People who have lost the use of one hand after a stroke need many repetitions of opening and closing it, more than a therapist can give by hand. Clinics and home-care suppliers want a pneumatic hand rehabilitation glove for the weak right hand, with a small air unit for the table and a sensing glove for the healthy left hand, so that the good hand can lead the weak one.

The glove closes and opens the hand under power. It must leave the palm free to feel and hold things. A helper must be able to take any single digit out of the exercise. The stop key, or loss of power, must free the hand even if the controller has failed. The set is used indoors, at a table or bedside.

The maker is a medical-device firm with its own design office, tool room, sewing room and electronics assembly. Its suppliers cover moulding, machining, metal forming, sheet cutting, textiles and standard components.

| Subject | Target or limit |
|---|---|
| Volume | 20,000 sets a year |
| Hand | right, size L; fingers to 64 mm round, thumb to 68 mm |
| Movement | fingers 160° from straight, summed over the joints; thumb until it meets the index |
| Closing moment on each digit at the fist | at least 0.15 N m |
| Object held in the curled hand | 0.3 kg |
| Stroke, open to closed | 3 s |
| Air pressure at the hand | at most 150 kPa |
| Table unit | at most 160 × 140 × 70 mm |
| Mass of the set | at most 1.0 kg |
| Distance from unit to hand | at least 1 m |
| Rated power; cordless running | 10 W; 2.5 h |
| Charging | USB-C, 5 V, 2 A |
| Fall of the table unit | 0.5 m |
| Air coupling | must not mate with Luer fittings (ISO 80369-7) |

The designer's answer:

**What a closing finger asks**

1. **Load and travel.** The wearer's knuckles are the hinges, so the glove only has to push or pull along the back of each digit. With the air tube's axis 14.1 mm above the cloth and the finger's axis 10.5 mm below it, the lever is 24.6 mm. The required 0.15 N m then takes 6.1 N, plus what tube and cloth resist. I design for 200° on three fingers, 180° on the little finger and 130° on the thumb. The tube rests in a curve of 75° on a long finger, so it must still grow by 125° × 24.6 mm = 54 mm.

2. **Weight off the weak hand.** The brief puts the air unit on the table. Pump and battery, 165 + 95 = 260 g, go in it, so the weak arm does not lift them, and one 1.1 m hose feeds the glove.

**A tube that grows without stretching**

3. **Folds, not rubber.** A smooth rubber tube, 20 mm outside with a 1.5 mm wall, would have to stretch 54 mm in 167 mm, or 32 %. At a modulus of 1 MPa that takes 87 mm² × 0.32 = 28 N, while 110 kPa on its 17 mm bore gives 25 N. It stalls before the fist. A bellows only opens its folds. Mine has 20 mm crests, 11 mm roots and a 0.4 mm wall, in groups of four folds. At 110 kPa its mean diameter of 15.1 mm gives 19.7 N. I estimate 7 N for opening the folds and 3 N for stretching the cloth, which leaves 9.7 N × 24.6 mm = 0.24 N m.

| Digit | Folds | Opening of each at the fist | Moment at 110 kPa |
|---|---|---|---|
| Index, middle, ring | 28 | 1.9 mm | 0.24 N m |
| Little | 24 | 2.1 mm | about 0.2 N m |
| Thumb | 24 | 1.3 mm | about 0.3 N m |

   These figures count on the folds over the hand opening too. Suction of 60 kPa opens the hand with 10.7 N, before the folds' own resistance; whether that straightens the fingers fully is to be tested.

4. **Soft LDPE, blow moulded.** A rigid core could not leave folds that are 9 mm wider inside than their roots. The grade with 15 % vinyl acetate flexes and welds hot. Each tube has two sections and an inlet nipple, so a glove's tubes have ten welds to make and test. A 15° slanting joint sets the two sections in roll.

**Holding the tube on cloth that must stretch**

5. **Separate clips, no backing tape.** From rest to fist, the back of a finger stall lengthens by 95° × 10.5 mm = 17.4 mm, about 23 % of the 76 mm between its first and last holder. A continuous tape under the tube would stop that. Instead, 38 separate holders grip the tubes at their ends and between the fold groups. A clip's 9.8 mm throat lets the soft 11 mm neck snap in sideways. Each holder is cemented on a low base, which is first sewn to the open cloth where a needle can reach. At root and tip, where the thrust ends, the bases are 17.2 mm long against tipping.

6. **Open palm.** The stalls, 64 and 68 mm round inside, are 2 mm faced neoprene. Closed cloth would keep the finger pads from feeling, so each stall has a window of 12 × 15 mm there. Tongues join the finger stalls to the glove's back and leave the webs free. Three straps run from the wrist band along the palm, come up through the webs and hook on the cuff.

**One air supply, five fingers**

7. **Stopcocks by hand.** Five more three-way solenoid valves, even if held at 70 % of their voltage, would add 5 × 1.1 × 0.7² = 2.7 W to the 9.0 W that the table below allows for the other loads. That makes 11.7 W, over the brief's 10 W. A stopcock on each digit needs no power. When shut, it opens its digit to the room through a 1 mm hole; a plain one, shut under pressure, would keep the digit's air even after a stop. They are fed from one ABS chamber on the cuff. Its 1.5 mm side wall spans 11 mm and sees about 0.75 × 0.13 × (11/1.5)² = 5 MPa.

8. **Air that lets go.** Two three-way valves reverse the pump between pressing and sucking. A third valve, open without current, vents the glove. The stop key has its own toggle chip, which cuts the drive supply whatever the controller does. A relief valve opens at 130 kPa.

9. **A coupling without taper.** The plug's nose is parallel, 5.3 mm in a 5.45 mm seat, with no taper to wedge in a Luer fitting. An O-ring, about 4.7 mm inside once fitted, seals it and a wire catch holds it. A nose of 3.8 mm would enter a female Luer, whose mouth is about 4.3 mm, and its seat of 3.95 mm could catch a male tip, which is about 4 mm at its end and up to 4.6 mm at its root. Pressure pushes the plug out with 0.13 × 22.1 = 2.9 N; the catch is set for 13 N.

**The table unit and the leading hand**

10. **Two cells.** One 2.2 Ah cell holds 3.7 × 2.2 = 8.1 Wh, or 1.3 h at a mean 6.4 W. Two hold 16.3 Wh, or 2.5 h. The pump rests 3 s in every 8 s.

11. **Two ABS shells.** The lower carries pump, valves, battery and power board; the upper carries the control board under a smoked acrylic panel with five touch keys. The pump lies in a soft silicone sleeve against vibration. In a fall, ribs about 1 mm from its ends stop it before its short tubes shear. Walls and deck ribs hold the battery in the same way.

12. **Sensing glove.** It is fingerless, with one bend sensor over the middle knuckle. One sensor follows opening and closing, but cannot tell the fingers apart. How closely the weak hand follows it is to be tested.

**Making 20,000 sets**

- Shells, brackets, clips, bases, manifold and air socket: injection-moulded ABS, which lets the clips be cemented to their bases. The hose plug is moulded acetal, and the nipples are of the bellows' LDPE.
- Bellows: blow moulded in eight forms. One outer section serves index, middle and ring.
- Panel: laser cut, with windows and key rings engraved in the same setting.
- Straps, bands and sensing glove: die cut. Stalls, cuff and glove back are shaped on lasts; the stalls' windows are then punched.
- Plug catch: bent from spring wire.
- Bought: pump, valves, battery, stopcocks, hose, sensors, connectors, screws and feet.

**Assembly and service**

1. Sew the glove back to the cuff and sew the bases on open cloth. Close the stalls and sew them on; add wrist band and straps.
2. Cement the clips. Weld each tube and leak-test it before it is snapped in.
3. Fit stopcocks, chamber, branch tubes and hose; close the manifold lid.
4. Lay battery and air set in the lower shell; screw down the retainers, then the power board.
5. Fit control board and panel to the upper shell. The ten-way lead has a loop, so the top can lie beside the base with both plugs in.
6. Close the shells with four screws from below. The same screws open the unit for service.
7. Sew the sensing glove round its sensor.

**Check against the brief**

| Target | Verdict |
|---|---|
| 20,000 sets a year | not costed; ten tube welds and 38 cemented holders a glove make 200,000 and 760,000 a year, and the hours for these and for the sewing must be worked out |
| Hand size | met at rest: 64 and 68 mm round inside; the fit at the fist, where the cloth is stretched, is to be tested |
| Movement | to be tested: 180° to 200° planned; the thumb should meet the index at about three quarters of its range |
| 0.15 N m | to be tested: about 0.2 N m on the little finger, the weakest |
| 0.3 kg held | to be tested: a fifth of the weight at 0.11 m asks 0.065 N m of a finger; a pinch asks more |
| 3 s stroke | to be worked out, then tested: the pump's 8 L/min is its free flow, which falls to nothing at 160 kPa, so the time to fill five tubes decides whether it is large enough |
| 150 kPa | to be tested: worked at 110 kPa, relief opens at 130 kPa; the pump can give 160 kPa, so the rise at full flow must be measured |
| Unit size | met: 143 × 122 × 58 mm, within 160 × 140 × 70 mm |
| 1.0 kg | to be tested: 860 g estimated |
| 1 m distance | met: 1.1 m hose, drawn nearly straight |
| 10 W | to be tested: 7 + 1.1 + 0.4 + 0.5 = 9.0 W with all loads on. At full voltage both reversing valves would take 2.2 W, and the set 10.1 W; once they have switched, the controller holds them at 70 % of their voltage: 2.2 × 0.7² = 1.1 W. That they stay switched is to be tested |
| 2.5 h | to be tested: 2.5 h calculated, with no reserve for ageing. If opening takes 3 s like closing, the pump runs 6 s in every 8 s; that takes 7.3 W and leaves 2.2 h. Cells of more than 2.2 Ah must be chosen before release |
| USB-C charging | to be tested; the 13.6 × 8 mm port clears a 12.35 × 6.5 mm plug hood, but the socket and charger behind it aren't in the model yet |
| 0.5 m fall | to be tested |
| Use indoors, at table or bedside | to be tested: how warm the unit gets, as its seven air slots lie underneath, 2 mm above the table |
| No Luer mating | to be tested with gauges: the nose is 5.3 − 4.3 = 1.0 mm too wide for a female Luer's mouth; a male tip, 4 to 4.6 mm across, stays loose in the 4.7 mm O-ring and the 5.45 mm seat |
| Hand freed on stop | to be tested, with the time that venting takes: the vent valve frees the open digits, and a digit whose stopcock is shut vents there. Missed for a handle left half way: from about 37° to 75° the stopcock joins its digit neither to the supply nor to the room, and keeps its air. The plug's grooves must be widened until the hole opens as the supply shuts |
| Single digit taken out | met: one stopcock on each digit, which vents it when shut |
| Palm free | met in part: three straps, 10 to 22 mm wide, lie along it, and the stalls cover most of each finger, but for the windows under the pads. The grip of the stalls with these windows is to be tested; to the buyer: may the straps stay, which keep the cuff from sliding back? |

The main weak spot is the bellows' crests, which may blow much thinner than 0.4 mm. First shots must be cut and measured there, and tubes run to failure: how many strokes the folds last isn't shown.

design.py (build123d, millimetres) builds the pieces and their assembly, and ends with product, the parts list, where each made piece names the folder of its shop programs. Its other words: bodies: what moves as one, the first standing still; joins: how the copies of a body hold; joints: a tree, each at 0 in the pose drawn; cables: drawn only; order: each copy with the way it comes from, and how far; show: about six seconds of the product at work; beside: lies by the product; slings: cloth or cord fast to two bodies; yearly: how many are made in a year; spec: the ratings, loads, sizes and flows of such a product; drives: what moves each axis; tools: tool points with their payload. Part 1 of 3:

FILE: design.py
"""Pneumatic hand rehabilitation glove, right hand, size L: pump unit, powered glove and sensing glove."""
from functools import cache
from itertools import accumulate
from math import asin, atan2, cos, degrees, dist, hypot, radians, sin, sqrt, tan

from build123d import *


# ---------------------------------------------------------------- pump unit: x, y from its middle, z from the table
UNIT_AT = Pos(-72, 120.5, 0)
UNIT_W, UNIT_D, UNIT_R, UNIT_H = 143, 122, 33, 58
BOTTOM_Z, SEAM_Z, WALL, DRAFT = 2, 23, 2.4, 1
BOTTOM_R = 8
FLOOR_Z = BOTTOM_Z + WALL
BEVEL_W, BEVEL_H = 4.6, 3
LIP_W, LIP_H, PLAY, CUT_PLAY = 1.1, 2, 0.25, 0.3  # play a side between mouldings, and round what is cut from sheet
PANEL_RIM, PANEL_T, FROST, DECK_T = 6.5, 1.5, 0.3, 2
PANEL_Z = UNIT_H - PANEL_T
DECK_Z = PANEL_Z - DECK_T
KEY_PITCH, KEY_Y, KEY_D, POWER_KEY_D, KEY_LINE = 19.3, -30, 13, 15, 0.8
KEYS = [((k - 2) * KEY_PITCH, KEY_Y, POWER_KEY_D if k == 2 else KEY_D) for k in range(5)]
DIGIT_X, DIGIT_Y, DIGIT_W, DIGIT_H, STROKE = (-19.7, -7, 7, 19.7), 19, 8, 11.6, 1.4
LEVEL_R, LEVEL_Y, LEVEL_STEP = 65, -9.5, 5.6
CHARGE_X, CHARGE_Y, CHARGE_PITCH = 19.3, 32, 3.7
AIR_HOLE_D = 6.7
# x, z, width, height, corner radius: for a USB Type-C plug's 12.35 x 6.5 hood and a 3.5 mm jack
REAR_PORTS = {"USB": (-20, 22.6, 13.6, 8, 2), "jack": (2, SEAM_Z, 9.2, 9, 4.4)}
FEET = [(x, y) for x in (-36, 36) for y in (-44, 44)]
FOOT_D, FOOT_H = 10, 3
VENTS = [(-26 + 5 * k, 36) for k in range(7)]

# Inside of the unit
SCREW, BOARD_SCREW = (2.9, 9.5, 5.5, 2.4), (2.2, 6.5, 4.2, 1.8)  # ISO 7049: thread, length, head, head's height
PILOT, CLEAR, BOSS_D = 2.3, 3.3, 6.2
SMALL_PILOT, SMALL_CLEAR, SMALL_BOSS_D = 1.8, 2.5, 4.8
CASE_SCREWS, WELL_Z = [(x, y) for x in (-50, 50) for y in (-46, 46)], 38
RIB, BRACKET_T, BRACKET_Z = 1.4, 2.4, 14
PAD, PAD_T, PAD_FITTED = (20, 12), 2, 1.4  # foam under the retainers, squeezed by 30 %
PCB_T = 1.6
CONTROL_BOX, CONTROL_Z = (-52, -39, 52, 39), 50  # corners and top face
CONTROL_SCREWS = [(-47.5, -19), (47.5, -19), (-47.5, 33), (47.5, 33), (0, -20)]
POWER_BOX, POWER_Z = (-40, 16, 18, 58), 21
POWER_SCREWS = [(-36, 22), (14, 22), (-36, 53), (14, 53)]
JACK_AT, JACK_PEGS, JACK_PEG_D = (REAR_PORTS["jack"][0], 51.5), (4.8, -2.2), 1.5  # PJ-320D
MASK_BOX, MASK_T, MASK_GATE_Y, MASK_Z = (-31, -14, 31, 37), 1.5, 10, PANEL_Z - PLAY
MASK_PEGS, MASK_PEG_D, MASK_HOLE_D = [(-28, 33), (28, -10)], 1.9, 2.1
SPRING_D = 9
PUMP_X, MOTOR_D, MOTOR_L, HEAD_W, HEAD_L = 40, 32, 38, 34, 28  # the head ends and the motor begins at y = 0
SLEEVE, SLEEVE_Y, SLEEVE_L = (35.8, 31.5), 2, 32  # outside and bore, before it is stretched over the motor
SLEEVE_GRADE = "30 Shore A"  # soft, so that it takes up the pump's shaking and spares the clamp's bosses
SEAT_R = MOTOR_D / 2 + 1.8  # squeezes the sleeve's wall by 15 %
PUMP_STOP_Z, PUMP_PLAY = 30, 1  # the ribs that take the pump's ends in a fall, and stand clear while it runs
CLAMP_Y, CLAMP_W = 12, 14
CLAMP_SCREWS = [(PUMP_X + x, CLAMP_Y) for x in (-24.5, 24.5)]
VALVE_Y, VALVE_W, VALVE_H, VALVE_NOSE, VALVE_TAIL = (-22, -6), 15, 13, 7.5, -25  # pressure valve, suction valve
RETAINER_AT, RETAINER_W = (-14, sum(VALVE_Y) / 2), 13
RETAINER_SCREWS = [(RETAINER_AT[0], RETAINER_AT[1] + y) for y in (-23, 23)]
PACK_X, PACK_Z, PACK_L, CELL_D = -56, 5.5, 68, 18.6  # two 18650 cells in a sleeve, on edge
PACK_SCREWS = [(-39, y) for y in (-6.5, 6.5)]
PACK_STOP_W, PACK_STOP_T, PACK_STOP_Z, PACK_PLAY = 14, 1.6, 32, 0.4  # the walls that take the pack's ends in a fall
# Ribs under the deck stand over the battery's hook and beside its ridge, and keep it off the control board and its plug in a fall
RIDGE_X, RIDGE_T, RIDGE_H, RIDGE_LEAD = -5, 2, 4, 1  # its inner face from the pack's middle, its thickness, height and lead-in
PACK_RIB_Y, PACK_RIB_L = (-6, 0, 6), 7.4
SOCKET_Y, SOCKET_L, SOCKET_D, CROSS_Y = -58.3, 14.3, 8.4, 11.8
SOCKET_HEAD_D, SOCKET_HEAD_L = 11.1, 9.1  # round the catch and the seal
# The hose coupling is parallel, wider than a Luer fitting (ISO 80369-7), so that it mates with no infusion line
STEM_D, NOSE_D, SEAT_D, SEAT_DEPTH = 6.4, 5.3, 5.45, 10.2  # the plug's stem and sealing nose, and the seat that guides the nose
# The O-ring stays in the socket, behind the catch, and meets only the plug's plain nose
SEAL, SEAL_Y, GLAND_D, GLAND_W = (5, 1.5), 7, 7.7, 2  # O-ring, its depth in the socket, and its gland: squeezed by 20 %
BUSH_D, BUSH_L, BUSH_PLAY = 8.1, 1.6, 0.06  # closes the gland
CATCH_WIRE, CATCH_GAP, CATCH_Y, CATCH_LOOP_Z = 0.7, 5.6, 3, 7  # lets the plug in with 6 N, and out with 13 N
CATCH_HOOK, CATCH_HOOK_R, CATCH_HOOK_L, CATCH_SLOT = 25, 1.5, 1, (1.8, 0.9)
ARM_D, ARM_L, RELIEF_X = 5, 11, -7.5  # the socket's arm, which carries the relief valve's barb
RELIEF_D, RELIEF_L = 8, 9
SOCKET_SCREWS = [(x, SOCKET_Y + 5) for x in (-9.2, 9.2)]
VENT_X, VENT_Y, VENT_L = 19.7, SOCKET_Y + CROSS_Y, 21  # the vent valve's nose, axis and length
SENSOR_AT, SENSOR_H = (-1, 33), 3.5
# Keyed connectors: ways, pitch, x, y, angle
PLUGS = {"battery": (3, 2.5, -35.5, 37.5, 90), "pump": (2, 2.5, 13.5, 39, 90), "pressure valve": (2, 2, -28.5, 19.5, 0),
         "suction valve": (2, 2, -20.5, 19.5, 0), "vent valve": (2, 2, -7.5, 52.5, 90), "link": (10, 2, -1.5, 19.5, 0), "control": (10, 2, -40, 7, 90)}
PLUG_SIZE = {2.5: (5.8, 9.8), 2: (4.5, 8)}  # JST XH and PH: depth, mated height

# Tubes (outside, bore) and their barbs (stem, crest, bore, length)
HOSE, HOSE_BARB = (7, 4), (4.5, 5.4, 2.4, 6.5)  # 60 Shore A: it swells to the crest only at twice the relief pressure
TUBE, TUBE_BARB = (5, 3), (3.5, 3.9, 1.5, 6)
SENSOR_TUBE, SENSOR_BARB = (4.5, 2.5), (3, 3.3, 1, 6)
BARB_TIP = 0.9  # the wall at a barb's tip
LINK_L = VENT_X - SOCKET_D / 2

# ---------------------------------------------------------------- powered glove, as it lies
CLOTH, TAPE, BITE = 2, 1, 0.4  # neoprene, binding tape, and how far a sewn foot sinks in
CREST_R, ROOT_R, NECK, FOLDS = 10, 5.5, 4.2, 4
SKIN, CREST_ROUND, ROOT_ROUND = 0.4, 0.75, 0.25
BELLOWS_GRADE = "with 15 % vinyl acetate, 80 MPa"  # the soft LDPE of tubes and nipples: it welds hot, and springs back from the folds' 10 % of strain
NECK_WALL = 0.8
BELL_R, BELL_FLOOR, BELL_MOUTH, WELD_PLAY = 6, -3.2, 2.4, 0.05  # the socket that joins a tube's two sections, from the clip's middle
SCARF = 15  # the bell's slanting mouth meets a slanting shoulder, which sets the two sections in one plane
NIPPLE_R, NIPPLE_FLOOR, FLANGE_R, FLANGE_T = 6.4, -4.3, 7.4, 1.4
BEAD_R, BEAD_Y, BEAD_ROUND = 6.6, (1.2, 4.2), 0.9  # at the tube's closed end, from the tip anchor's middle
# Bend and length of a group of folds, from clip to clip. The tubes are blown in their resting curve
GROUPS = {"hand": (7, 18), "short hand": (7, 14.4), "finger": (15, 14.4), "thumb": (20, 18)}
# Root clip's place; yaw, rise and roll there; the groups on the hand and the way each one bends; the groups on the digit;
# the stopcock's distance and roll, which set the handles at four heights so that they pass over each other
DIGITS = {
    "thumb": ((17, -21, 15), (2, 3, -55), "hand", (-125, -135, -120), "thumb", 38, 0),
    "index": ((76, -4, 47), (5, 15, 8), "short hand", (-127, -80), "finger", 31, 5),
    "middle": ((107, -5, 43), (-9, 17, 2), "hand", (90, 100), "finger", 38, -19),
    "ring": ((125, -17, 36), (-14, 20, 10), "hand", (35, 155), "finger", 25, -10),
    "little": ((150, -22, 29), (-20, 19, 15), "hand", (60, 85), "finger", 25, -22),
}
# A tube is blown in two sections, one over hand and knuckle and one over the outer joints; their weld lies inside a clip
# Each section's groups on the digit, and its range from straight
SECTIONS = {"thumb": ((1, 45), (2, 85)), **dict.fromkeys(("index", "middle", "ring"), ((2, 90), (3, 110))), "little": ((2, 85), (2, 95))}
FINGERS = list(DIGITS)[1:]
# The wearer's knuckles set the fingers' axes, so that they pass side by side: yaw and fall of each
KNUCKLE_AXES = {"index": (-3, 4), "middle": (-4, 3), "ring": (0, 9), "little": (3, 11)}
THUMB_JOINT_Y = -15  # the thumb's first joint lies in the ball of the hand, so far behind its last clip on the hand
# Clips on the hand turn about the neck to stand on the cloth. The thumb's stall is turned toward the palm, as it is worn
CLIP_LEAN = {"thumb": -27, "index": -5, "middle": 6, "ring": 5, "little": 7}
CLIP_W, CLIP_L, CLIP_TOP, CLIP_FOOT, JAW_SHORT = 16, 8, 9.5, 14.5, 1
CLIP_LIP, CLIP_WALL, CLIP_FLOOR = 0.6, 1.6, 2.3
ANCHOR_BACK, ANCHOR_FRONT, ANCHOR_TOP, NOSE_R, CHEEK_R = 3.8, 7.4, 8.8, 6.5, 3.5
# Every clip is cemented over the two rails of a low base, which is first sewn to the open cloth like a button
SOLE_T, RAIL_T, RAIL_H, CEMENT, TACK = 1.4, 1.2, 4, 0.05, (5, 3.8)  # TACK: the pitch of four stitch holes
END_BASE, END_TACKS = (-5.2, 12), (-0.4, 7.2)  # under root clip and tip anchor it reaches on under the folds, with two tacks
STALL_W, STALL_EDGE_R, TIP_REACH = 25, 5.5, 9.5
# Depth of a stall, and of its straight side seam under the crown of its back: 64 and 68 round inside
STALLS = {"Finger": (21, 14.5), "Little": (21, 10), "Thumb": (23, 11)}
SIZE = {**dict.fromkeys(FINGERS, "Finger"), "little": "Little", "thumb": "Thumb"}
STALL_WINDOW = (12, 15, -3.5)  # under the finger's pad: width, length, and its middle from the centre of the round tip
STALL_LAP = 5  # its back reaches so far behind its first clip
TONGUE_W, TONGUE_L, TONGUE_LAP, THUMB_ROOT_L = 19, {"Knuckle tongue": 9.5, "Middle tongue": 18}, 4, 18.5
THREAD, THREAD_D, STITCH = 0.5, 1.8, 6  # thread, the holes for it, and a zigzag's wave
COCK_D, COCK_BELOW, COCK_ABOVE, COCK_PLUG_D, HANDLE_L, HANDLE_HUB, HANDLE_Z = 11, 8.5, 7, 7.5, 28, 12, (10, 16)
COCK_VENT_D, COCK_VENT_Z = 1, 4.6  # the hole over the outlet that vents a digit while its stopcock is shut

# The cloth over the back of the hand: (u, z) across it, from the thumb's side, at even steps along it
HAND_AT, WRIST_V, SEAM_V, KNUCKLE_V, BINDING_W = Rot(Z=-7), -63, 34, 63, 6
SEAM_SPANS, BINDING_SPANS = [(28, 64), (113, 180)], [(30, 77), (128, 180)]
HAND_ROWS = [
    [(38, -3), (39, 7), (42, 15), (49, 20.5), (62, 23), (77, 22.5), (98, 16.5), (113, 13), (123, 10), (130, 5), (134, -3)],
    [(33.5, -3), (35.5, 8), (39, 17), (46, 23), (60, 26), (78, 25), (100, 19), (115, 14.5), (125, 11.5), (133, 6), (137, -3)],
    [(30.5, -3), (34, 9), (35.5, 20), (43, 26), (58, 28.5), (77, 28), (102, 22), (118, 16.5), (131, 13.5), (141, 8.5), (145, -3)],
    [(27, -3), (30, 10), (32, 22), (40, 28.5), (56, 33), (74, 31.5), (104, 27), (124, 22), (144, 17), (157, 11.5), (161, -3)],
    [(23.5, -3), (27, 11), (29, 25), (36, 33.5), (53, 38.5), (71, 37), (105, 33), (126, 28.5), (148, 24), (163, 16.5), (168, -3)],
    [(19.5, -3), (22.5, 12), (24, 29), (31, 40.5), (50, 44.5), (69, 44.5), (105, 39), (127, 35), (150, 30.5), (165, 22), (171, -3)],
    [(16, -3), (18.5, 13), (20, 32), (27, 45), (47, 49), (68, 49), (103, 45.5), (127, 41), (151, 32.5), (166, 24.5), (172, -3)],
]
# The wrist band is sewn on at the little finger's side; its free end closes over the cuff with a hook patch (u, v, width, length)
WRIST_BAND = [(39.5, WRIST_V, 10), (133, WRIST_V, 0), (135, -42, 0), (142, -21, 0), (155, -4, 0), (95, -12, 80), (33, -8, 10)]
WRIST_HOOK = (55, -40, 22, 36)
# Each strap is sewn to the wrist band, runs along the palm, comes up through a web and is hooked down on the cuff
# Place of the underside of its free end, that end's outline, and the hook patch (x, y, width, length)
STRAPS = {
    "Thumb strap": (Pos(50, 10, 37.5) * Rot(X=13.5, Y=-5), [(13.5, 49, 0), (-15.5, 49, 0), (-13, 0, 100), (-8, -45, 14), (21, -45, 14), (23, -24, 6), (14, -17, 4)], (3, -19, 16, 28)),
    "Middle strap": (Pos(91, 10, 35.6) * Rot(X=15, Y=6.5), [(6, 45, 0), (-7, 45, 0), (-7.5, 0, 60), (-3.5, -38, 5), (8.5, -38, 5), (6.5, 0, 60)], (1.5, -25, 8, 20)),
    "Ring strap": (Pos(143, 10, 44.5) * Rot(X=12, Y=-20), [(9.5, 44, 0), (3, 44, 0), (2, 16, 60), (-2.5, -20, 40), (-13, -40, 2), (-10.5, -48, 2), (2.5, -28, 40), (10.5, -6, 60), (12, 18, 60)], (2, -13, 5, 20)),
}
# Its turn at the web, its drift to the side on the way down, its width on the palm, and its end on the wrist band
STRAP_LEGS = {"Thumb strap": (115, 6, 22, (60, -28)), "Middle strap": (115, 0, 12, (90, -34)), "Ring strap": (125, -24, 10, (120, -34))}
FOLD_R, WEB_PAD_W, WEB_PAD_LAP, WEB_PAD_DROP = 2, 30, 17, 12

# Manifold: z = 0 is the seam and the level of its tubes
MANIFOLD_AT = Pos(104.5, -87.5, 23.3) * Rot(Z=-3) * Rot(X=4, Y=15)
MANIFOLD = [(-37, -23, 5), (37, -23, 5), (42, 0, 30), (37.5, 22, 9), (0, 27.5, 50), (-37.5, 22, 9), (-42, 0, 30)]
MANIFOLD_H, MANIFOLD_WALL, MANIFOLD_DRAFT, MANIFOLD_EDGE, LABEL_RIM, LABEL_T = 9, 1.8, 3, 2, 5, 0.5
MANIFOLD_SCREWS = [(0, -14), (0, 18)]
MANIFOLD_STITCHES = [(side * (10 + 8 * k), 14.5) for side in (-1, 1) for k in range(3)]  # over the cuff's binding
OUTLET_X = dict(zip(FINGERS, (-27, -9, 9, 27)))
THUMB_PORT_X, INLET_X, REAR_SLOT_X = -18, 27, 22
CHAMBER_W, CHAMBER_D, CHAMBER_Y, CHAMBER_WALL = 63, 10, 3, 1.5
PINCH_D, PINCH_AT = 6.6, 2  # ribs in base and lid squeeze each tube on its barb, behind the crest
THUMB_LOOP = [(64, -119, 19), (35, -114, 14)]
HOSE_LOOP = [(115, -119, 7), (82, -117, 3.6), (56, -95, 3.6), (42, -68, 6.6)]
# The rest of the hose, which is 1.1 m long, lies coiled in the cuff: centre, and radius and height at each half turn
COIL_AT, COIL = (85, -10), [*[(44 - 4 * k, 7.4) for k in range(6)], (20, 8.4), *[(21 + 4 * k, 14.8) for k in range(4)]]
HOSE_PLUG_AT = Pos(49, 20, 16) * Rot(Z=-3)
SPIGOT_REACH, GRIP_L, PLUG_BORE = 12.5, 10, 1.6
FERRULE = (7.6, 6.6, 3.4)  # outside and bore as crimped, and length

# ---------------------------------------------------------------- sensing glove, left hand: x from the wrist to the fingers
MITT_AT, MITT_L, MITT_EDGE_R = Pos(-169, -23.5, 0), 160, 8
MITT_H = 20
# The back's outline along each side. Its walls are turned down at the straight edges; the gap between the first two lets the thumb out
THUMB_SIDE = [(4, -42, 0), (40, -36, 0), (48, -41, 8), (77, -52, 4), (84, -46, 0), (MITT_L, -51, 0)]
LITTLE_SIDE = [(MITT_L, 47, 0), (100, 53.5, 0), (3, 45.5, 0)]
PALM_SIDES = [(0, -12, 0), (5, -50, 0), (48, -42.5, 30), (83, -54, 40), (MITT_L, -59, 0)], [(MITT_L, 55, 0), (100, 61.5, 60), (2, 53.5, 0), (4, 15, 0)]
WEBS = [(131, -30, -8), (133, 4, -5), (134, 36, -4)]  # x, y and direction of each gusset
GUSSET_L, GUSSET_H, GUSSET_SPREAD = 28, 17, 3
# The opening in the back runs out at the wrist, under the tab that draws it shut
KEYHOLE = [(0, -12, 0), (49, -12, 3), (55, -21, 9), (76, -21, 3), (80, 5, 40), (76, 25, 12), (56, 25, 8), (50, 15, 3), (5, 15, 0)]
TAB = [(0, -18, 0), (50, -16, 0), (50, 12, 60), (43, 48, 21), (0, 48, 20)]
LOOP_PATCH, WRIST_BINDING_L = [(12, 22, 0), (46, 22, 0), (46, 46, 0), (12, 46, 0)], 24
PERFORATION_D = 3  # the smallest punch of a rule die
PERFORATIONS = [(113, 49), (122, 37), (122, 5), (120, -30), (108, -42), *[(x + 8.5 * k, y + dy * k) for x, y, dy in ((134, 46, -0.5), (133, 20, -1.5), (134, -14, -0.5), (129, -44, -1.5)) for k in range(3)]]
BEND_SENSOR = (120, -14, 74, 6.4, 0.4)  # over the middle knuckle: x, y, length, width, thickness
JACK_GRIP_L = 20
LEAD_AT, LEAD_STRAIGHT, LEAD_R, LEAD_PITCH, LEAD_TURNS = (25, 5), 40, 18, 2.2, 5  # its lead, 1 m long, is wound up in the wrist


# ================================================================ shapes that many pieces share
def rounded(corners, plane=Plane.XY):
    """A face through corners (x, y, radius), anticlockwise."""
    with BuildSketch(plane) as outline:
        Polygon(*[c[:2] for c in corners], align=None)
        for x, y, radius in corners:
            if radius:
                fillet(outline.vertices().sort_by_distance((x, y, 0))[0], radius)
    return outline.sketch


def inset(corners, by):
    """The same corners with every side moved inward."""
    moved = []
    for before, (x, y, radius), after in zip([corners[-1], *corners], corners, [*corners[1:], corners[0]]):
        a, b = Vector(x - before[0], y - before[1]).normalized(), Vector(after[0] - x, after[1] - y).normalized()
        shift = Vector(-a.Y - b.Y, a.X + b.X) * by / (1 + a.dot(b))
        moved.append((x + shift.X, y + shift.Y, radius and max(radius - (by if a.cross(b).Z > 0 else -by), 0.5)))
    return moved


def oblong(x0, y0, x1, y1, radius=0):
    return [(x0, y0, radius), (x1, y0, radius), (x1, y1, radius), (x0, y1, radius)]


def about(x, y, width, length, radius=0):
    return oblong(x - width / 2, y - length / 2, x + width / 2, y + length / 2, radius)


def level(z):
    return Plane.XY.offset(z)


def across(y):
    """The plane at y whose x is X and whose y is Z."""
    return Plane.XZ.offset(-y)


def turned(outline, axis=Axis.Y):
    """A solid of revolution about Y or Z from (radius, distance along the axis)."""
    with BuildPart() as solid:
        with BuildSketch(Plane.XY if axis == Axis.Y else Plane.XZ):
            Polygon(*outline, align=None)
        revolve(axis=axis)
    return solid.part


def cut_from_sheet(corners, thickness, *holes):
    with BuildPart() as panel:
        extrude(rounded(corners), thickness, dir=(0, 0, 1))
        for hole in holes:
            extrude(rounded(hole), thickness, dir=(0, 0, 1), mode=Mode.SUBTRACT)
    return panel.part


def edge_frame(corners, edge):
    """The frame in the middle of an outline's edge, with y outward, and half the edge's length."""
    (x0, y0, _), (x1, y1, _) = corners[edge:edge + 2]
    return Pos((x0 + x1) / 2, (y0 + y1) / 2) * Rot(Z=degrees(atan2(y0 - y1, x0 - x1))), hypot(x1 - x0, y1 - y0) / 2


def turned_under(turn, radius):
    return Pos(Z=-radius) * Rot(X=-turn) * Pos(Z=radius)


def flap_outline(half, shape):
    """A flap from its fold: a plain length, or its further corners."""
    return [(-half, 0, 0), (half, 0, 0), *(shape if isinstance(shape, list) else [(half, shape, 0), (-half, shape, 0)])]


def folded(corners, flaps, thickness=CLOTH):
    """Cloth with flaps that are turned under. A flap is (edge, turn, inside radius, shape, flaps of its own)."""
    with BuildPart() as cloth:
        add(cut_from_sheet(corners, thickness))
        for edge, turn, radius, shape, own in flaps:
            frame, half = edge_frame(corners, edge)
            revolve(frame * rounded(oblong(-half, 0, half, thickness), Plane.XZ), Axis((0, 0, -radius), (-1, 0, 0)).located(frame), turn)
            add(frame * turned_under(turn, radius) * folded(flap_outline(half, shape), own, thickness))
    return cloth.part


def posts(places, diameter, tip_z, root_z, draft=DRAFT):
    """Round bosses or core pins that widen from their tips to their roots."""
    spread = abs(root_z - tip_z) * tan(radians(draft))
    post = turned([(0, tip_z), (diameter / 2, tip_z), (diameter / 2 + spread, root_z), (0, root_z)], Axis.Z)
    return [Pos(x, y) * post for x, y, *_ in places]


def pilot_holes(places, diameter, mouth_z, floor_z, draft=0.6):
    """For tapping screws: they have their diameter 2 mm inside the mouth."""
    return posts(places, diameter - 2 * (abs(mouth_z - floor_z) - 2) * tan(radians(draft)), floor_z, mouth_z, draft)


def rib(x, y, width, length, top, root=FLOOR_Z - 0.5):
    with BuildPart() as wall:
        extrude(rounded(about(x, y, width, length), level(top)), abs(top - root), dir=(0, 0, root - top), taper=-0.6)
    return wall.part


def rod(diameter, y0, y1):
    return turned([(0, y0), (diameter / 2, y0), (diameter / 2, y1), (0, y1)])


def barb(size):
    """A hose barb along +Y from its root, not yet bored."""
    stem, crest, bore, length = size
    return turned([(0, -1.5), (stem / 2, -1.5), (stem / 2, length - 2.8), (crest / 2, length - 2.5), (bore / 2 + BARB_TIP, length), (0, length)])


def barb_bore(size, depth):
    return rod(size[2], -depth, size[3])


def core_pin(diameter, tip_y, root_y):
    """A moulded bore along Y, which widens from the pin's tip."""
    return turned([(0, tip_y), (diameter / 2, tip_y), (diameter / 2 + abs(root_y - tip_y) * tan(radians(0.6)), root_y), (0, root_y)])


def placed(shape, places):
    return [place * shape for place in places]


def ahead(place, distance):
    return (place * Pos(0, distance, 0)).position


def heading(place):
    return ahead(place, 1) - place.position


def straight_tube(size, length):
    return turned([(size[1] / 2, 0), (size[0] / 2, 0), (size[0] / 2, length), (size[1] / 2, length)])


def laid_tube(size, start, end, corners=(), leads=(12, 12), grip=HOSE_BARB[3]):
    """A soft tube from one barb to another: straight on the barbs, then in the widest arcs that fit its corners."""
    points = [ahead(start, grip), ahead(start, leads[0]), *map(Vector, corners), ahead(end, leads[1]), ahead(end, grip)]
    legs = [b - a for a, b in zip(points, points[1:])]
    room = [leg.length / (1 if k in (0, len(legs) - 1) else 2) - 0.05 for k, leg in enumerate(legs)]
    with BuildPart() as tube:
        with BuildLine() as path:
            here = start.position
            for k, corner in enumerate(points[1:-1]):
                back, on = (leg.normalized() * min(room[k:k + 2]) for leg in legs[k:k + 2])
                Line(here, corner - back)
                here = TangentArc(corner - back, corner + on, tangent=back) @ 1
            Line(here, end.position)
        with BuildSketch(Plane(start.position, z_dir=heading(start))):
            Circle(size[0] / 2)
            Circle(size[1] / 2, mode=Mode.SUBTRACT)
        sweep(path=path.wire())
    return tube.part


def pan_head_screw(size):
    thread, length, head, height = size
    with BuildPart() as screw:
        add(turned([(0, -length), (0.1 * thread, -length), (thread / 2, 0.8 * thread - length), (thread / 2, 0), (head / 2, 0),
                    (head / 2, height / 2), (head / 3, height), (0, height)], Axis.Z))
        with BuildSketch(level(height)):
            Rectangle(head / 2, head / 9)
            Rectangle(head / 9, head / 2)
        extrude(amount=-height / 2, mode=Mode.SUBTRACT)
    return screw.part


# ================================================================ pump unit
def case_outline(rim):
    return about(0, 0, UNIT_W - 2 * rim, UNIT_D - 2 * rim, UNIT_R - rim)


def lamps():
    """Every lit window of the display: x, y, angle, length, width. Four digits of seven strokes, colon, nine levels, three charge bars."""
    w, h = DIGIT_W / 2, DIGIT_H / 2
    strokes = [(0, h, 0, 4.6), (w, h / 2, 90, 3.8), (w, -h / 2, 90, 3.8), (0, -h, 0, 4.6), (-w, -h / 2, 90, 3.8), (-w, h / 2, 90, 3.8), (0, 0, 0, 4.6)]
    turns = [(k - 4) * LEVEL_STEP for k in range(9)]
    return [*[(x + dx, DIGIT_Y + dy, angle, length, STROKE) for x in DIGIT_X for dx, dy, angle, length in strokes],
            *[(0, DIGIT_Y + dy, 0, 2.2, STROKE) for dy in (h / 2, -h / 2)],
            *[(LEVEL_R * sin(radians(a)), LEVEL_Y + LEVEL_R * (1 - cos(radians(a))), a, 4, 1.8) for a in turns],
            *[(CHARGE_X + k * CHARGE_PITCH, CHARGE_Y, 90, 3.6, 1.6) for k in (-1, 0, 1)]]


def seam_ports(reach=10):
    """The openings that the two shells leave in their seam: air in front, charging and sensing behind."""
    inside = UNIT_D / 2 - WALL - 1
    with BuildPart() as ports:
        add(Pos(0, 0, SEAM_Z) * rod(AIR_HOLE_D, -inside - reach, -inside))
        for port in REAR_PORTS.values():
            extrude(rounded(about(*port), across(inside)), reach, dir=(0, 1, 0))
    return ports.part


def upper_room():
    with BuildPart() as room:
        extrude(rounded(case_outline(WALL), level(SEAM_Z)), DECK_Z - SEAM_Z, taper=DRAFT)
        fillet(room.edges().group_by(Axis.Z)[-1], 1)
    return room.part


def make_upper_shell():
    with BuildPart() as shell:
        extrude(rounded(case_outline(0), level(SEAM_Z)), UNIT_H - BEVEL_H - SEAM_Z, taper=DRAFT)
        extrude(shell.faces().sort_by(Axis.Z)[-1], BEVEL_H, taper=90 - degrees(asin(BEVEL_H / hypot(BEVEL_W, BEVEL_H))))
        fillet(shell.edges().filter_by_position(Axis.Z, UNIT_H - BEVEL_H - 0.01, UNIT_H - BEVEL_H + 0.01), 2)
        add(upper_room(), mode=Mode.SUBTRACT)
        extrude(rounded(case_outline(WALL - LIP_W - PLAY), level(SEAM_Z)), LIP_H + 0.3, mode=Mode.SUBTRACT)
        extrude(rounded(case_outline(PANEL_RIM - CUT_PLAY), level(PANEL_Z)), PANEL_T, mode=Mode.SUBTRACT)
        add(posts(CASE_SCREWS, BOSS_D, WELL_Z, DECK_Z + 0.5) + posts(CONTROL_SCREWS, SMALL_BOSS_D, CONTROL_Z, DECK_Z + 0.5))
        add(pilot_holes(CASE_SCREWS, PILOT, WELL_Z, DECK_Z) + posts(CONTROL_SCREWS, SMALL_PILOT, CONTROL_Z, PANEL_Z, 0), mode=Mode.SUBTRACT)
        add([rib(VENT_X + VENT_L / 2, VENT_Y, *size, VALVE_PAD_Z, DECK_Z + 0.5) for size in ((PAD[0] - 2, 1), (1, PAD[1] - 1))])  # holds the vent valve down
        add([rib(PACK_X + RIDGE_X + PLAY + PACK_RIB_L / 2, y, PACK_RIB_L, RIB, PACK_HOOK_Z + PACK_PLAY, DECK_Z + 0.5) for y in PACK_RIB_Y])  # back the battery's hook
        add(posts(KEYS, SPRING_D + 2, DECK_Z, PANEL_Z), mode=Mode.SUBTRACT)
        extrude(rounded(inset(oblong(*MASK_BOX, 2), -2 * PLAY), level(DECK_Z)), DECK_T, mode=Mode.SUBTRACT)
        extrude(rounded(about(MASK_BOX[2], MASK_GATE_Y, 3.6, 8, 1), level(DECK_Z)), DECK_T, mode=Mode.SUBTRACT)  # clears the mask's gate
        add(seam_ports(), mode=Mode.SUBTRACT)
    return shell.part


def lower_body(rim=0):
    with BuildPart() as body:
        extrude(rounded(case_outline(rim), level(SEAM_Z)), SEAM_Z - BOTTOM_Z - rim, dir=(0, 0, -1), taper=DRAFT)
        fillet(body.edges().group_by(Axis.Z)[0], BOTTOM_R - rim)
    return body.part


def cradles():
    """The ribs that the pump, the battery and the valves lie in."""
    with BuildPart() as ribs:
        add([rib(PUMP_X, y, MOTOR_D, RIB, BRACKET_Z) for y in (SLEEVE_Y + 1.5, SLEEVE_Y + SLEEVE_L - 6)])
        add(Pos(PUMP_X, 0, SEAM_Z) * rod(2 * SEAT_R, 0, MOTOR_L), mode=Mode.SUBTRACT)
        for (x, y), stop in zip(CASE_SCREWS[2:], (-HEAD_L - PUMP_PLAY, MOTOR_L + PUMP_PLAY)):  # the pump's end stops stand out from two screw posts
            add(rib(x, (stop + y) / 2, RIB, abs(y - stop), PUMP_STOP_Z))
        add([rib(PACK_X, y, CELL_D, RIB, PACK_Z + 5) for y in (-20, 20)])
        add(Pos(PACK_X, 0, PACK_Z + CELL_D / 2) * rod(CELL_D, -PACK_L / 2, PACK_L / 2), mode=Mode.SUBTRACT)
        for x, y in CASE_SCREWS[:2]:  # each end stop is braced on a screw post
            stop = (PACK_L / 2 + PACK_PLAY + PACK_STOP_T / 2) * y / abs(y)
            add([rib(PACK_X + 1, stop, PACK_STOP_W, PACK_STOP_T, PACK_STOP_Z), rib(x - 1, (stop + y) / 2, RIB, abs(y - stop), PACK_STOP_Z - 1)])
        add([rib(VENT_X + x, VENT_Y, RIB, VALVE_W + 4, SEAM_Z - VALVE_H / 2 + 3) for x in (4, VENT_L - 4)])
        extrude(rounded(about(VENT_X + VENT_L / 2, VENT_Y, VENT_L, VALVE_W + 2 * PLAY), level(SEAM_Z - VALVE_H / 2)), 3, mode=Mode.SUBTRACT)
        add([rib(x, RETAINER_AT[1], RIB, 2 * VALVE_W - 2, SEAM_Z - VALVE_H / 2) for x in (VALVE_TAIL + 4, -7)])
    return ribs.part


def make_lower_shell():
    fixings = [(CLAMP_SCREWS + RETAINER_SCREWS + PACK_SCREWS, BOSS_D, PILOT, BRACKET_Z), (SOCKET_SCREWS, BOSS_D, PILOT, SEAM_Z - BRACKET_T / 2),
               (POWER_SCREWS, SMALL_BOSS_D, SMALL_PILOT, POWER_Z - PCB_T)]
    with BuildPart() as shell:
        add(lower_body())
        extrude(rounded(case_outline(WALL - LIP_W), level(SEAM_Z)), LIP_H)
        extrude(rounded(case_outline(WALL), level(SEAM_Z)), LIP_H, mode=Mode.SUBTRACT)
        add(lower_body(WALL), mode=Mode.SUBTRACT)
        add(cradles())
        for places, diameter, pilot, top in fixings:
            add(posts(places, diameter, top, FLOOR_Z - 0.5))
            add(pilot_holes(places, pilot, top, FLOOR_Z + 0.6), mode=Mode.SUBTRACT)
        add(posts(CASE_SCREWS, BOSS_D + 3.2, WELL_Z, FLOOR_Z - 0.5))
        add(posts(CASE_SCREWS, BOSS_D, WELL_Z - BRACKET_T, 0) + posts(CASE_SCREWS, CLEAR, WELL_Z, WELL_Z - BRACKET_T, 0), mode=Mode.SUBTRACT)
        add(posts(FEET, FOOT_D + 0.6, FOOT_H, 0), mode=Mode.SUBTRACT)
        for x, y in VENTS:
            extrude(rounded(about(x, y, 2, 18, 0.9)), FLOOR_Z, mode=Mode.SUBTRACT)
        add(seam_ports(), mode=Mode.SUBTRACT)
        for x, y, width in [(0, -1, AIR_HOLE_D), *[(x, 1, width) for x, _, width, *_ in REAR_PORTS.values()]]:
            extrude(rounded(about(x, y * UNIT_D / 2, width + 1, 3 * WALL), level(SEAM_Z)), LIP_H, mode=Mode.SUBTRACT)
    return shell.part


def make_panel():
    """Smoked acrylic. A frosted window spreads the light of each lamp, and an engraved ring leads the finger to each touch key."""
    with BuildPart() as panel:
        extrude(rounded(case_outline(PANEL_RIM)), PANEL_T)
        with BuildSketch(level(PANEL_T)):
            for x, y, diameter in KEYS:
                with Locations((x, y)):
                    Circle(diameter / 2)
                    Circle(diameter / 2 - KEY_LINE, mode=Mode.SUBTRACT)
            for x, y, angle, length, width in lamps():
                with Locations((x, y)):
                    SlotOverall(length, width, rotation=angle)
        extrude(amount=-FROST, mode=Mode.SUBTRACT)
    return panel.part


def make_light_mask():
    """Stands on the control board, placed by two pegs, and gives each lamp a well of its own; z = 0 is its top."""
    height = MASK_Z - CONTROL_Z
    reach = 4 * LEVEL_STEP + 3.2
    with BuildPart() as mask:
        extrude(rounded(oblong(*MASK_BOX, 2)), MASK_T, dir=(0, 0, -1))
        with BuildSketch(level(-MASK_T)) as walls:
            for x in DIGIT_X:
                with Locations((x, DIGIT_Y)):
                    Rectangle(DIGIT_W + 3.6, DIGIT_H + 3.6)
            with Locations((0, DIGIT_Y)):
                Rectangle(2 * DIGIT_X[-1], DIGIT_H)
            with Locations((CHARGE_X, CHARGE_Y)):
                Rectangle(3 * CHARGE_PITCH + 0.5, 6)
            with BuildLine():
                arc = CenterArc((0, LEVEL_Y + LEVEL_R), LEVEL_R, -90 - reach, 2 * reach)
            SlotArc(arc, 4.2)
        extrude(walls.sketch, height - MASK_T, dir=(0, 0, -1), taper=0.6)
        add(posts(MASK_PEGS, MASK_PEG_D + 1.2, -height, -MASK_T) + posts(MASK_PEGS, MASK_PEG_D, -height - PCB_T, -height, 0))
        for x, y, angle, length, width in lamps():
            extrude(Pos(x, y, -height) * Rot(Z=angle) * rounded(about(0, 0, length, width)), height, taper=0.6, mode=Mode.SUBTRACT)
    return mask.part


def bare_board(box, screws):
    with BuildPart() as board:
        extrude(rounded(oblong(*box, 2)), PCB_T)
        add(posts(screws, SMALL_CLEAR, 0, PCB_T, 0), mode=Mode.SUBTRACT)
    return board.part


def make_control_board():
    with BuildPart() as board:
        add(bare_board(CONTROL_BOX, CONTROL_SCREWS))
        add(posts(MASK_PEGS, MASK_HOLE_D, 0, PCB_T, 0), mode=Mode.SUBTRACT)
    return board.part


def make_power_board():
    with BuildPart() as board:
        add(bare_board(POWER_BOX, POWER_SCREWS))
        add(posts([(JACK_AT[0], JACK_AT[1] + y) for y in JACK_PEGS], JACK_PEG_D, 0, PCB_T, 0), mode=Mode.SUBTRACT)
    return board.part


def make_touch_spring():
    height = PANEL_Z - CONTROL_Z
    return turned([(SPRING_D / 2 - 0.4, 0), (SPRING_D / 2, 0), (SPRING_D / 2, height), (SPRING_D / 2 - 0.4, height)], Axis.Z)


def make_connector(name):
    """A JST header with its plug in it."""
    ways, pitch = PLUGS[name][:2]
    depth, height = PLUG_SIZE[pitch]
    with BuildPart() as connector:
        extrude(rounded(about(0, 0, (ways + 1) * pitch, depth)), height - 2)
        extrude(rounded(about(0, 0, (ways + 0.5) * pitch, depth - 1.2)), height)
        with Locations((0, -depth / 2, height - 2)):  # the key's slot
            Box(pitch, 1.2, 7, mode=Mode.SUBTRACT)
    return connector.part


def make_pressure_sensor():
    with BuildPart() as sensor:
        extrude(rounded(about(0, 0, 7, 7)), SENSOR_H)
        add(Pos(0, 0, SENSOR_H) * Rot(X=90) * barb(SENSOR_BARB))
        add(Pos(0, 0, SENSOR_H) * Rot(X=90) * barb_bore(SENSOR_BARB, 0), mode=Mode.SUBTRACT)
    return sensor.part


def make_pump():
    """Diaphragm pump along Y: valve plate and diaphragm case in front, motor behind, both nozzles toward -X."""
    with BuildPart() as pump:
        extrude(rounded(about(0, 0, HEAD_W, HEAD_W, 7), across(0)), HEAD_L, dir=(0, -1, 0))
        for y in (-HEAD_L / 2 - 2, -HEAD_L / 2 + 2):
            extrude(rounded(about(0, 0, HEAD_W + 2, HEAD_W + 2), across(y)), 0.4, both=True, mode=Mode.SUBTRACT)
        extrude(rounded(about(0, 0, HEAD_W - 1.2, HEAD_W - 1.2, 6.4), across(-1)), HEAD_L - 2, dir=(0, -1, 0))
        add(turned([(0, 0), (MOTOR_D / 2, 0), (MOTOR_D / 2, MOTOR_L - 1), (MOTOR_D / 2 - 1, MOTOR_L), (5, MOTOR_L), (4.5, MOTOR_L + 2.5), (0, MOTOR_L + 2.5)]))
        with Locations(*[(-9, MOTOR_L + 1.5, z) for z in (-7, 7)]):  # solder tags
            Box(0.5, 4, 2.8)
        for y in VALVE_Y:
            nozzle = Pos(-HEAD_W / 2, y) * Rot(Z=90)
            add(nozzle * barb(TUBE_BARB))
            add(nozzle * barb_bore(TUBE_BARB, 3), mode=Mode.SUBTRACT)
    return pump.part


def make_pump_sleeve():
    return straight_tube(SLEEVE, SLEEVE_L)


VALVE_PORTS = {"common": Pos(VALVE_NOSE, 0) * Rot(Z=-90), "shut at rest": Pos(0, -VALVE_H / 2) * Rot(Z=180), "open at rest": Pos(VALVE_TAIL, 0) * Rot(Z=90)}


def make_valve():
    """Three-way solenoid valve along X: head, and coil in its steel yoke."""
    with BuildPart() as valve:
        extrude(rounded(oblong(-5, -VALVE_H / 2, VALVE_NOSE, VALVE_H / 2, 1)), VALVE_H / 2 - 0.5, both=True)
        extrude(rounded(oblong(VALVE_TAIL, -VALVE_W / 2, -5, VALVE_W / 2)), VALVE_H / 2, both=True)
        with Locations(((VALVE_TAIL - 5) / 2, 0)):
            Box(-VALVE_TAIL - 8, VALVE_W, VALVE_H - 2.4, mode=Mode.SUBTRACT)
            Cylinder(VALVE_H / 2 - 0.6, -VALVE_TAIL - 6, rotation=(0, 90, 0))
        for port in VALVE_PORTS.values():
            add(port * barb(TUBE_BARB))
            add(port * barb_bore(TUBE_BARB, 1.2), mode=Mode.SUBTRACT)
    return valve.part


VENT_PORT = Rot(Z=90)


def make_vent_valve():
    """Two-way solenoid valve along X, open to the room through its tail while it has no current."""
    with BuildPart() as valve:
        extrude(rounded(oblong(0, -VALVE_W / 2, VENT_L, VALVE_W / 2)), VALVE_H / 2, both=True)
        with Locations((VENT_L / 2, 0)):
            Box(VENT_L - 5, VALVE_W, VALVE_H - 2.4, mode=Mode.SUBTRACT)
            Cylinder(VALVE_H / 2 - 0.6, VENT_L - 3, rotation=(0, 90, 0))
        add(VENT_PORT * barb(TUBE_BARB))
        add([VENT_PORT * barb_bore(TUBE_BARB, 1.2), VENT_PORT * rod(TUBE_BARB[2], -VENT_L, 1.2 - VENT_L)], mode=Mode.SUBTRACT)
    return valve.part


def make_battery():
    with BuildPart() as pack:
        with BuildSketch(Plane.XZ):
            with Locations((0, CELL_D)):
                SlotOverall(2 * CELL_D, CELL_D, rotation=90)
        extrude(amount=PACK_L / 2, both=True)
        fillet(pack.edges().group_by(Axis.Y)[0] + pack.edges().group_by(Axis.Y)[-1], 1)
    return pack.part


def bracket(section, width, screws):
    """A moulded hold-down along Y from its section, standing on z = 0, with drafted ends."""
    with BuildPart() as holder:
        extrude(section, width / 2, both=True)
        reach = holder.part.bounding_box().max.X
        fillet(holder.edges().filter_by(Axis.Y).filter_by(lambda e: abs(e.center().Z - BRACKET_T) < 0.01 and abs(e.center().X) < reach - 1), 0.6)
        extrude(rounded(about(0, 0, 80, width)), 40, taper=3, mode=Mode.INTERSECT)
        add(posts(screws, CLEAR, 0, BRACKET_T, 0), mode=Mode.SUBTRACT)
    return holder.part


def saddle(radius, height, side_x=0):
    """The room under a round saddle: a half circle at that height on legs that splay by 2 degrees."""
    splay = radians(2)
    x, z = radius * cos(splay), height + radius * sin(splay)
    with BuildSketch(Plane.XZ) as room:
        with BuildLine():
            ThreePointArc((side_x + x, z), (side_x, height + radius), (side_x - x, z))
            Polyline((side_x - x, z), (side_x - x - z * tan(splay), 0), (side_x + x + z * tan(splay), 0), (side_x + x, z))
        make_face()
    return room.sketch


def clamp_room():
    return saddle(SEAT_R, SEAM_Z - BRACKET_Z)


def make_pump_clamp():
    ears = [(x - PUMP_X, 0) for x, _ in CLAMP_SCREWS]
    section = saddle(SEAT_R + BRACKET_T, SEAM_Z - BRACKET_Z) + rounded(oblong(ears[0][0] - 3.8, 0, ears[1][0] + 3.8, BRACKET_T), Plane.XZ) - clamp_room()
    return bracket(section, CLAMP_W, ears)


VALVE_PAD_Z, PACK_PAD_Z = SEAM_Z + VALVE_H / 2 + PAD_FITTED, PACK_Z + 2 * CELL_D + PAD_FITTED
PACK_HOOK_Z = PACK_PAD_Z + BRACKET_T


def retainer_room(grow=0):
    half, height = (VALVE_Y[1] - VALVE_Y[0] + VALVE_W) / 2 + PLAY + grow, VALVE_PAD_Z - BRACKET_Z + grow
    return rounded([(-half - 0.6, 0, 0), (half + 0.6, 0, 0), (half, height, 0.4 + grow), (-half, height, 0.4 + grow)], Plane.XZ)


def make_valve_retainer():
    ears = [(y - RETAINER_AT[1], 0) for _, y in RETAINER_SCREWS]
    section = retainer_room(BRACKET_T) + rounded(oblong(ears[0][0] - 4, 0, ears[1][0] + 4, BRACKET_T), Plane.XZ) - retainer_room()
    return bracket(section, RETAINER_W, ears)


def hook_room(grow=0):
    """Under the battery's hook. Its short leg ends beside the upper cell."""
    lean, height = tan(radians(3)), PACK_PAD_Z - BRACKET_Z + grow
    half, splay = CELL_D / 2 + 0.4 - (CELL_D / 2 + PAD_FITTED) * lean + grow, height * lean
    room = rounded([(-half - splay, 0, 0), (half + splay, 0, 0), (half, height, 2 + grow), (-half, height, 2 + grow)], Plane.XZ)
    return room if grow else room + rounded(oblong(-CELL_D, 0, 0, height - 0.7 * CELL_D), Plane.XZ)


def make_battery_retainer():
    ears = [(x - PACK_X, y) for x, y in PACK_SCREWS]
    x, z = RIDGE_X, PACK_HOOK_Z - BRACKET_Z
    ridge = rounded([(x - RIDGE_T, z, 0), (x, z, 0), (x - 0.1, z + RIDGE_H / 2, 0), (x - RIDGE_LEAD, z + RIDGE_H, 0), (x - RIDGE_T + 0.1, z + RIDGE_H, 0)], Plane.XZ)
    section = hook_room(BRACKET_T) + ridge + rounded(oblong(0, 0, ears[0][0] + 4, BRACKET_T), Plane.XZ) - hook_room()
    return bracket(section, 2 * ears[1][1] + 9, ears)


def make_pad():
    return cut_from_sheet(about(0, 0, *PAD, 1), PAD_T)


SOCKET_PORTS = {"pressure": Pos(0, SOCKET_L), "suction": Pos(-ARM_L, CROSS_Y) * Rot(Z=90), "vent": Pos(SOCKET_D / 2, CROSS_Y) * Rot(Z=-90)}
SENSOR_PORT, RELIEF_PORT = (Pos(x, CROSS_Y, diameter / 2) * Rot(X=90) for x, diameter in ((0, SOCKET_D), (RELIEF_X, ARM_D)))
CATCH_X, CATCH_HOOK_Z = (CATCH_GAP + CATCH_WIRE) / 2, -sqrt(SOCKET_HEAD_D ** 2 - CATCH_GAP ** 2) / 2 - 0.1
GLAND_Y = SEAL_Y - GLAND_W / 2


def socket_cores():
    """What the side cores form: the mouth with the bush's seat, the gland, the seat of the plug's nose, and the passages behind it."""
    bush, gland = (BUSH_D + BUSH_PLAY) / 2, GLAND_D / 2
    mouth = turned([(0, 0), (bush + 0.4, 0), (bush + 0.06, 0.5), (bush, GLAND_Y), (gland + 0.1, GLAND_Y), (gland, GLAND_Y + 0.3), (gland, GLAND_Y + GLAND_W),
                    (SEAT_D / 2, GLAND_Y + GLAND_W), (SEAT_D / 2, SEAT_DEPTH), (0, SEAT_DEPTH)])
    depths = (SOCKET_L - SEAT_DEPTH, ARM_L, SOCKET_D / 2)
    return {"-Y": mouth, **{way: port * barb_bore(TUBE_BARB, depth) for way, port, depth in zip(("+Y", "-X", "+X"), SOCKET_PORTS.values(), depths)}}

def make_air_socket():
    """Takes the hose plug, and joins it to the three valves, the pressure sensor and the relief valve. The catch hangs on a post, with its legs in two slots."""
    ears, head = [(x, y - SOCKET_Y) for x, y in SOCKET_SCREWS], SOCKET_HEAD_D / 2
    with BuildPart() as socket:
        add(turned([(0, 0), (head - 0.5, 0), (head, 0.3), (head, SOCKET_HEAD_L - 0.5), (SOCKET_D / 2, SOCKET_HEAD_L), (SOCKET_D / 2, SOCKET_L - 0.1), (0, SOCKET_L)]))
        add(SOCKET_PORTS["suction"] * turned([(0, -ARM_L), (ARM_D / 2, -ARM_L), (ARM_D / 2, -0.1), (0, 0)]))
        extrude(rounded(about(0, ears[0][1], 2 * ears[1][0] + 7, 7, 3)), BRACKET_T / 2, both=True)
        add([port * barb(TUBE_BARB) for port in (*SOCKET_PORTS.values(), RELIEF_PORT)] + [SENSOR_PORT * barb(SENSOR_BARB)])
        add(posts([(0, CATCH_Y)], CATCH_GAP - 0.4, CATCH_LOOP_Z + 0.7, 0))
        with Locations(*[(side * (CATCH_GAP + CATCH_SLOT[0]) / 2, CATCH_Y) for side in (-1, 1)]):
            Box(*CATCH_SLOT, 2 * SOCKET_HEAD_D, mode=Mode.SUBTRACT)
        add(posts([(0, CROSS_Y)], SENSOR_BARB[2] - 0.1, 0, SOCKET_D / 2 + SENSOR_BARB[3], 0.5) + posts([(RELIEF_X, CROSS_Y)], TUBE_BARB[2] - 0.15, 0, ARM_D / 2 + TUBE_BARB[3], 0.5), mode=Mode.SUBTRACT)
        add(posts(ears, CLEAR, -BRACKET_T, BRACKET_T, 0), mode=Mode.SUBTRACT)
        for core in socket_cores().values():
            add(core, mode=Mode.SUBTRACT)
    return socket.part


def make_seal_bush():
    """Cemented on the socket's shoulder. It shuts the O-ring in, and leads the plug's nose into it."""
    return turned([(SEAT_D / 2 + 0.5, -BUSH_L), (BUSH_D / 2, -BUSH_L), (BUSH_D / 2, -0.2), (BUSH_D / 2 - 0.1, 0), (SEAT_D / 2, 0), (SEAT_D / 2, 0.7 - BUSH_L)])


def catch_path():
    """A hairpin in the plane XZ, from the tip of its left leg. Both tips hook under the socket."""
    hook = radians(CATCH_HOOK)
    x, z = CATCH_X - CATCH_HOOK_R * (1 - cos(hook)), CATCH_HOOK_Z - CATCH_HOOK_R * sin(hook)
    tip = (x - CATCH_HOOK_L * sin(hook), z - CATCH_HOOK_L * cos(hook))
    with BuildLine(Plane.XZ) as path:
        Line((-tip[0], tip[1]), (-x, z))
        RadiusArc((-x, z), (-CATCH_X, CATCH_HOOK_Z), CATCH_HOOK_R)
        Line((-CATCH_X, CATCH_HOOK_Z), (-CATCH_X, CATCH_LOOP_Z))
        ThreePointArc((-CATCH_X, CATCH_LOOP_Z), (0, CATCH_LOOP_Z + CATCH_X), (CATCH_X, CATCH_LOOP_Z))
        Line((CATCH_X, CATCH_LOOP_Z), (CATCH_X, CATCH_HOOK_Z))
        RadiusArc((CATCH_X, CATCH_HOOK_Z), (x, z), CATCH_HOOK_R)
        Line((x, z), tip)
    return path.wire()


def make_plug_catch():
    path = catch_path()
    with BuildPart() as catch:
        with BuildSketch(Plane(path @ 0, z_dir=path % 0)):
            Circle(CATCH_WIRE / 2)
        sweep(path=path)
    return catch.part


RELIEF_INLET = Rot(Z=180)


def make_relief_valve():
    """Along +Y from the root of its barb to its vent."""
    r = RELIEF_D / 2
    with BuildPart() as valve:
        add(turned([(0, 0), (r - 1, 0), (r, 1), (r, RELIEF_L - 1), (r - 1, RELIEF_L), (1, RELIEF_L), (1, RELIEF_L - 2), (0, RELIEF_L - 2)]))
        add(RELIEF_INLET * barb(TUBE_BARB))
        add(RELIEF_INLET * barb_bore(TUBE_BARB, 1.2), mode=Mode.SUBTRACT)
    return valve.part


def make_foot():
    return turned([(0, -FOOT_H), (FOOT_D / 2 - 0.8, -FOOT_H), (FOOT_D / 2, 0), (0, 0)], Axis.Z)


PUMP_AT, SOCKET_AT = Pos(PUMP_X, 0, SEAM_Z), Pos(0, SOCKET_Y, SEAM_Z)
VALVES_AT = [Pos(0, VALVE_Y[0], SEAM_Z), Pos(0, VALVE_Y[1], SEAM_Z) * Rot(X=180)]
VENT_AT = Pos(VENT_X, VENT_Y, SEAM_Z)
LINKS_AT = [*[valve * VALVE_PORTS["common"] for valve in VALVES_AT], *[SOCKET_AT * port for port in (SOCKET_PORTS["pressure"], SOCKET_PORTS["vent"], RELIEF_PORT)]]


def make_suction_tube():
    return laid_tube(TUBE, VALVES_AT[1] * VALVE_PORTS["open at rest"], SOCKET_AT * SOCKET_PORTS["suction"], leads=(16.5, 16.5 - VALVE_TAIL - ARM_L), grip=TUBE_BARB[3])


def make_sensor_tube():
    nozzle = Pos(*SENSOR_AT, POWER_Z + SENSOR_H) * Rot(X=90)
    return laid_tube(SENSOR_TUBE, SOCKET_AT * SENSOR_PORT, nozzle, leads=(16, 17), grip=SENSOR_BARB[3])


def plug_at(name):
    _, _, x, y, angle = PLUGS[name]
    return Pos(x, y, CONTROL_Z - PCB_T) * Rot(Z=angle) * Rot(X=180) if name == "control" else Pos(x, y, POWER_Z) * Rot(Z=angle)


# ================================================================ powered glove: bellows, clips and stalls
def roots(kind):
    """From a clip's middle, the frames at a group's inner roots, which share its bend, and at the next clip: y ahead, z away from the hand."""
    bend, length = GROUPS[kind]
    half_turn, frames, here = Rot(X=-bend / (FOLDS - 1) / 2), [], Pos(0, NECK)
    for _ in range(FOLDS - 1):
        frames.append(here * Pos(0, length / FOLDS) * half_turn)
        here = frames[-1] * half_turn
    return [*frames, here * Pos(0, length / FOLDS + NECK)]


def middle(kind):
    return roots(kind)[FOLDS // 2 - 1]


@cache
def chain(digit):
    """A digit's groups as (kind, place of its first neck), and the places of its clips; the last of these is the tip anchor's."""
    root, (yaw, rise, roll), hand_kind, twists, finger_kind, *_ = DIGITS[digit]
    groups, clips = [], [Pos(*root) * Rot(Z=yaw) * Rot(X=rise) * Rot(Y=roll)]
    for kind, twist in [(hand_kind, t) for t in twists] + [(finger_kind, 0)] * sum(count for count, _ in SECTIONS[digit]):
        groups.append((kind, clips[-1] * Rot(Y=twist)))
        clips.append(groups[-1][1] * roots(kind)[-1] * Rot(Y=-twist))
    return groups, [clip * Rot(Y=CLIP_LEAN[digit] * (k <= len(twists))) for k, clip in enumerate(clips)]


def knuckle_clip(digit):
    """The number of the last clip on the hand."""
    return len(DIGITS[digit][3])


def weld_clip(digit):
    """The number of the clip in which the tube's two sections meet."""
    return knuckle_clip(digit) + SECTIONS[digit][0][0]


def fold(sides, wall):
    """One fold about its crest, so far under the skin. Each side is (-1 or 1, where its flank ends, where it is cut off)."""
    crest = Vector(CREST_R - CREST_ROUND, 0)
    with BuildPart() as solid:
        with BuildSketch():
            with BuildLine():
                shoulders = []
                for side, foot, end in sides:
                    root = Vector(ROOT_R + ROOT_ROUND, side * foot)
                    lean = atan2(foot, crest.X - root.X) - asin((CREST_ROUND + ROOT_ROUND) / (root - crest).length)
                    out = Vector(sin(lean), side * cos(lean))
                    shoulders.append(crest + out * (CREST_ROUND - wall))
                    Polyline((0, 0), (0, side * end), (ROOT_R - wall, side * end), *[(ROOT_R - wall, side * foot)] * (end > foot))
                    toe = TangentArc((ROOT_R - wall, side * foot), root - out * (ROOT_ROUND + wall), tangent=(0, -side)) @ 1
                    Line(toe, shoulders[-1])
                ThreePointArc(shoulders[0], (CREST_R - wall, 0), shoulders[1])
            make_face()
        revolve(axis=Axis.Y)
    return solid.part


@cache
def fold_group(kind, wall=0):
    """A group's outside or its bore, from neck to neck: four rounded folds, mitred at their roots."""
    bend, length = GROUPS[kind]
    half_pitch, half_turn = length / FOLDS / 2, bend / (FOLDS - 1) / 2
    land, mitres = ROOT_R * tan(radians(half_turn)) + 0.05, roots(kind)[:-1]
    places = [Pos(0, NECK + half_pitch), *[mitre * Rot(X=-half_turn) * Pos(0, half_pitch) for mitre in mitres]]
    with BuildPart() as body:
        for k, place in enumerate(places):
            ends = {side: mitres[at] if 0 <= at < len(mitres) else None for side, at in ((-1, k - 1), (1, k))}
            one = place * fold([(side, half_pitch - land, half_pitch + 1) if mitre else (side, half_pitch, half_pitch) for side, mitre in ends.items()], wall)
            for side, mitre in ends.items():
                if mitre:
                    one = split(one, Plane(mitre * Plane.XZ.location), Keep.TOP if side > 0 else Keep.BOTTOM, mode=Mode.PRIVATE)
            add(one)
    return body.part


MOUTH = Pos(0, BELL_MOUTH) * Rot(X=SCARF)


def necks(wall):
    """The tube's outside or its bore under a clip: a plain neck, and the four ends of its two sections, as blown."""
    r, bell, (bead, tip) = ROOT_R - wall, ROOT_R + WELD_PLAY if wall else BELL_R, BEAD_Y
    collar = split(turned([(0, -NECK), (BELL_R - wall, -NECK), (BELL_R - wall, NECK - 0.1 - wall / 2), (r, NECK), (0, NECK)]),
                   Plane(MOUTH * across(wall).location), Keep.BOTTOM, mode=Mode.PRIVATE)
    end = [(0, -NECK, 0), (r, -NECK, 0), (r, bead + wall, 0.1 + wall), (BEAD_R - wall, bead + wall, BEAD_ROUND - wall), (BEAD_R - wall, tip - wall, BEAD_ROUND - wall), (0, tip - wall, 0)]
    return {"plain": rod(2 * r, -NECK, NECK), "inlet": rod(2 * r, -CLIP_L, NECK),
            "bell": turned([(0, -NECK), (r, -NECK), (r, BELL_FLOOR - 2 * SKIN + wall), (bell, BELL_FLOOR - SKIN + wall), (bell, 3 * NECK), (0, 3 * NECK)]),
            "spigot": rod(2 * r, -3 * NECK, NECK) + collar, "tip": revolve(rounded(end), Axis.Y, mode=Mode.PRIVATE)}


def section_at(digit, outer):
    """The outer section is drawn from the weld's clip, and the one on the hand from its bell's mouth."""
    return chain(digit)[1][weld_clip(digit)] * (Pos() if outer else MOUTH)


def section(digit, outer):
    """A section's groups, and the places of its necks."""
    (groups, clips), back = chain(digit), section_at(digit, outer).inverse()
    first, last = (weld_clip(digit), len(groups)) if outer else (0, weld_clip(digit))
    return [(kind, back * place) for kind, place in groups[first:last]], [back * place for place in clips[first:last + 1]]
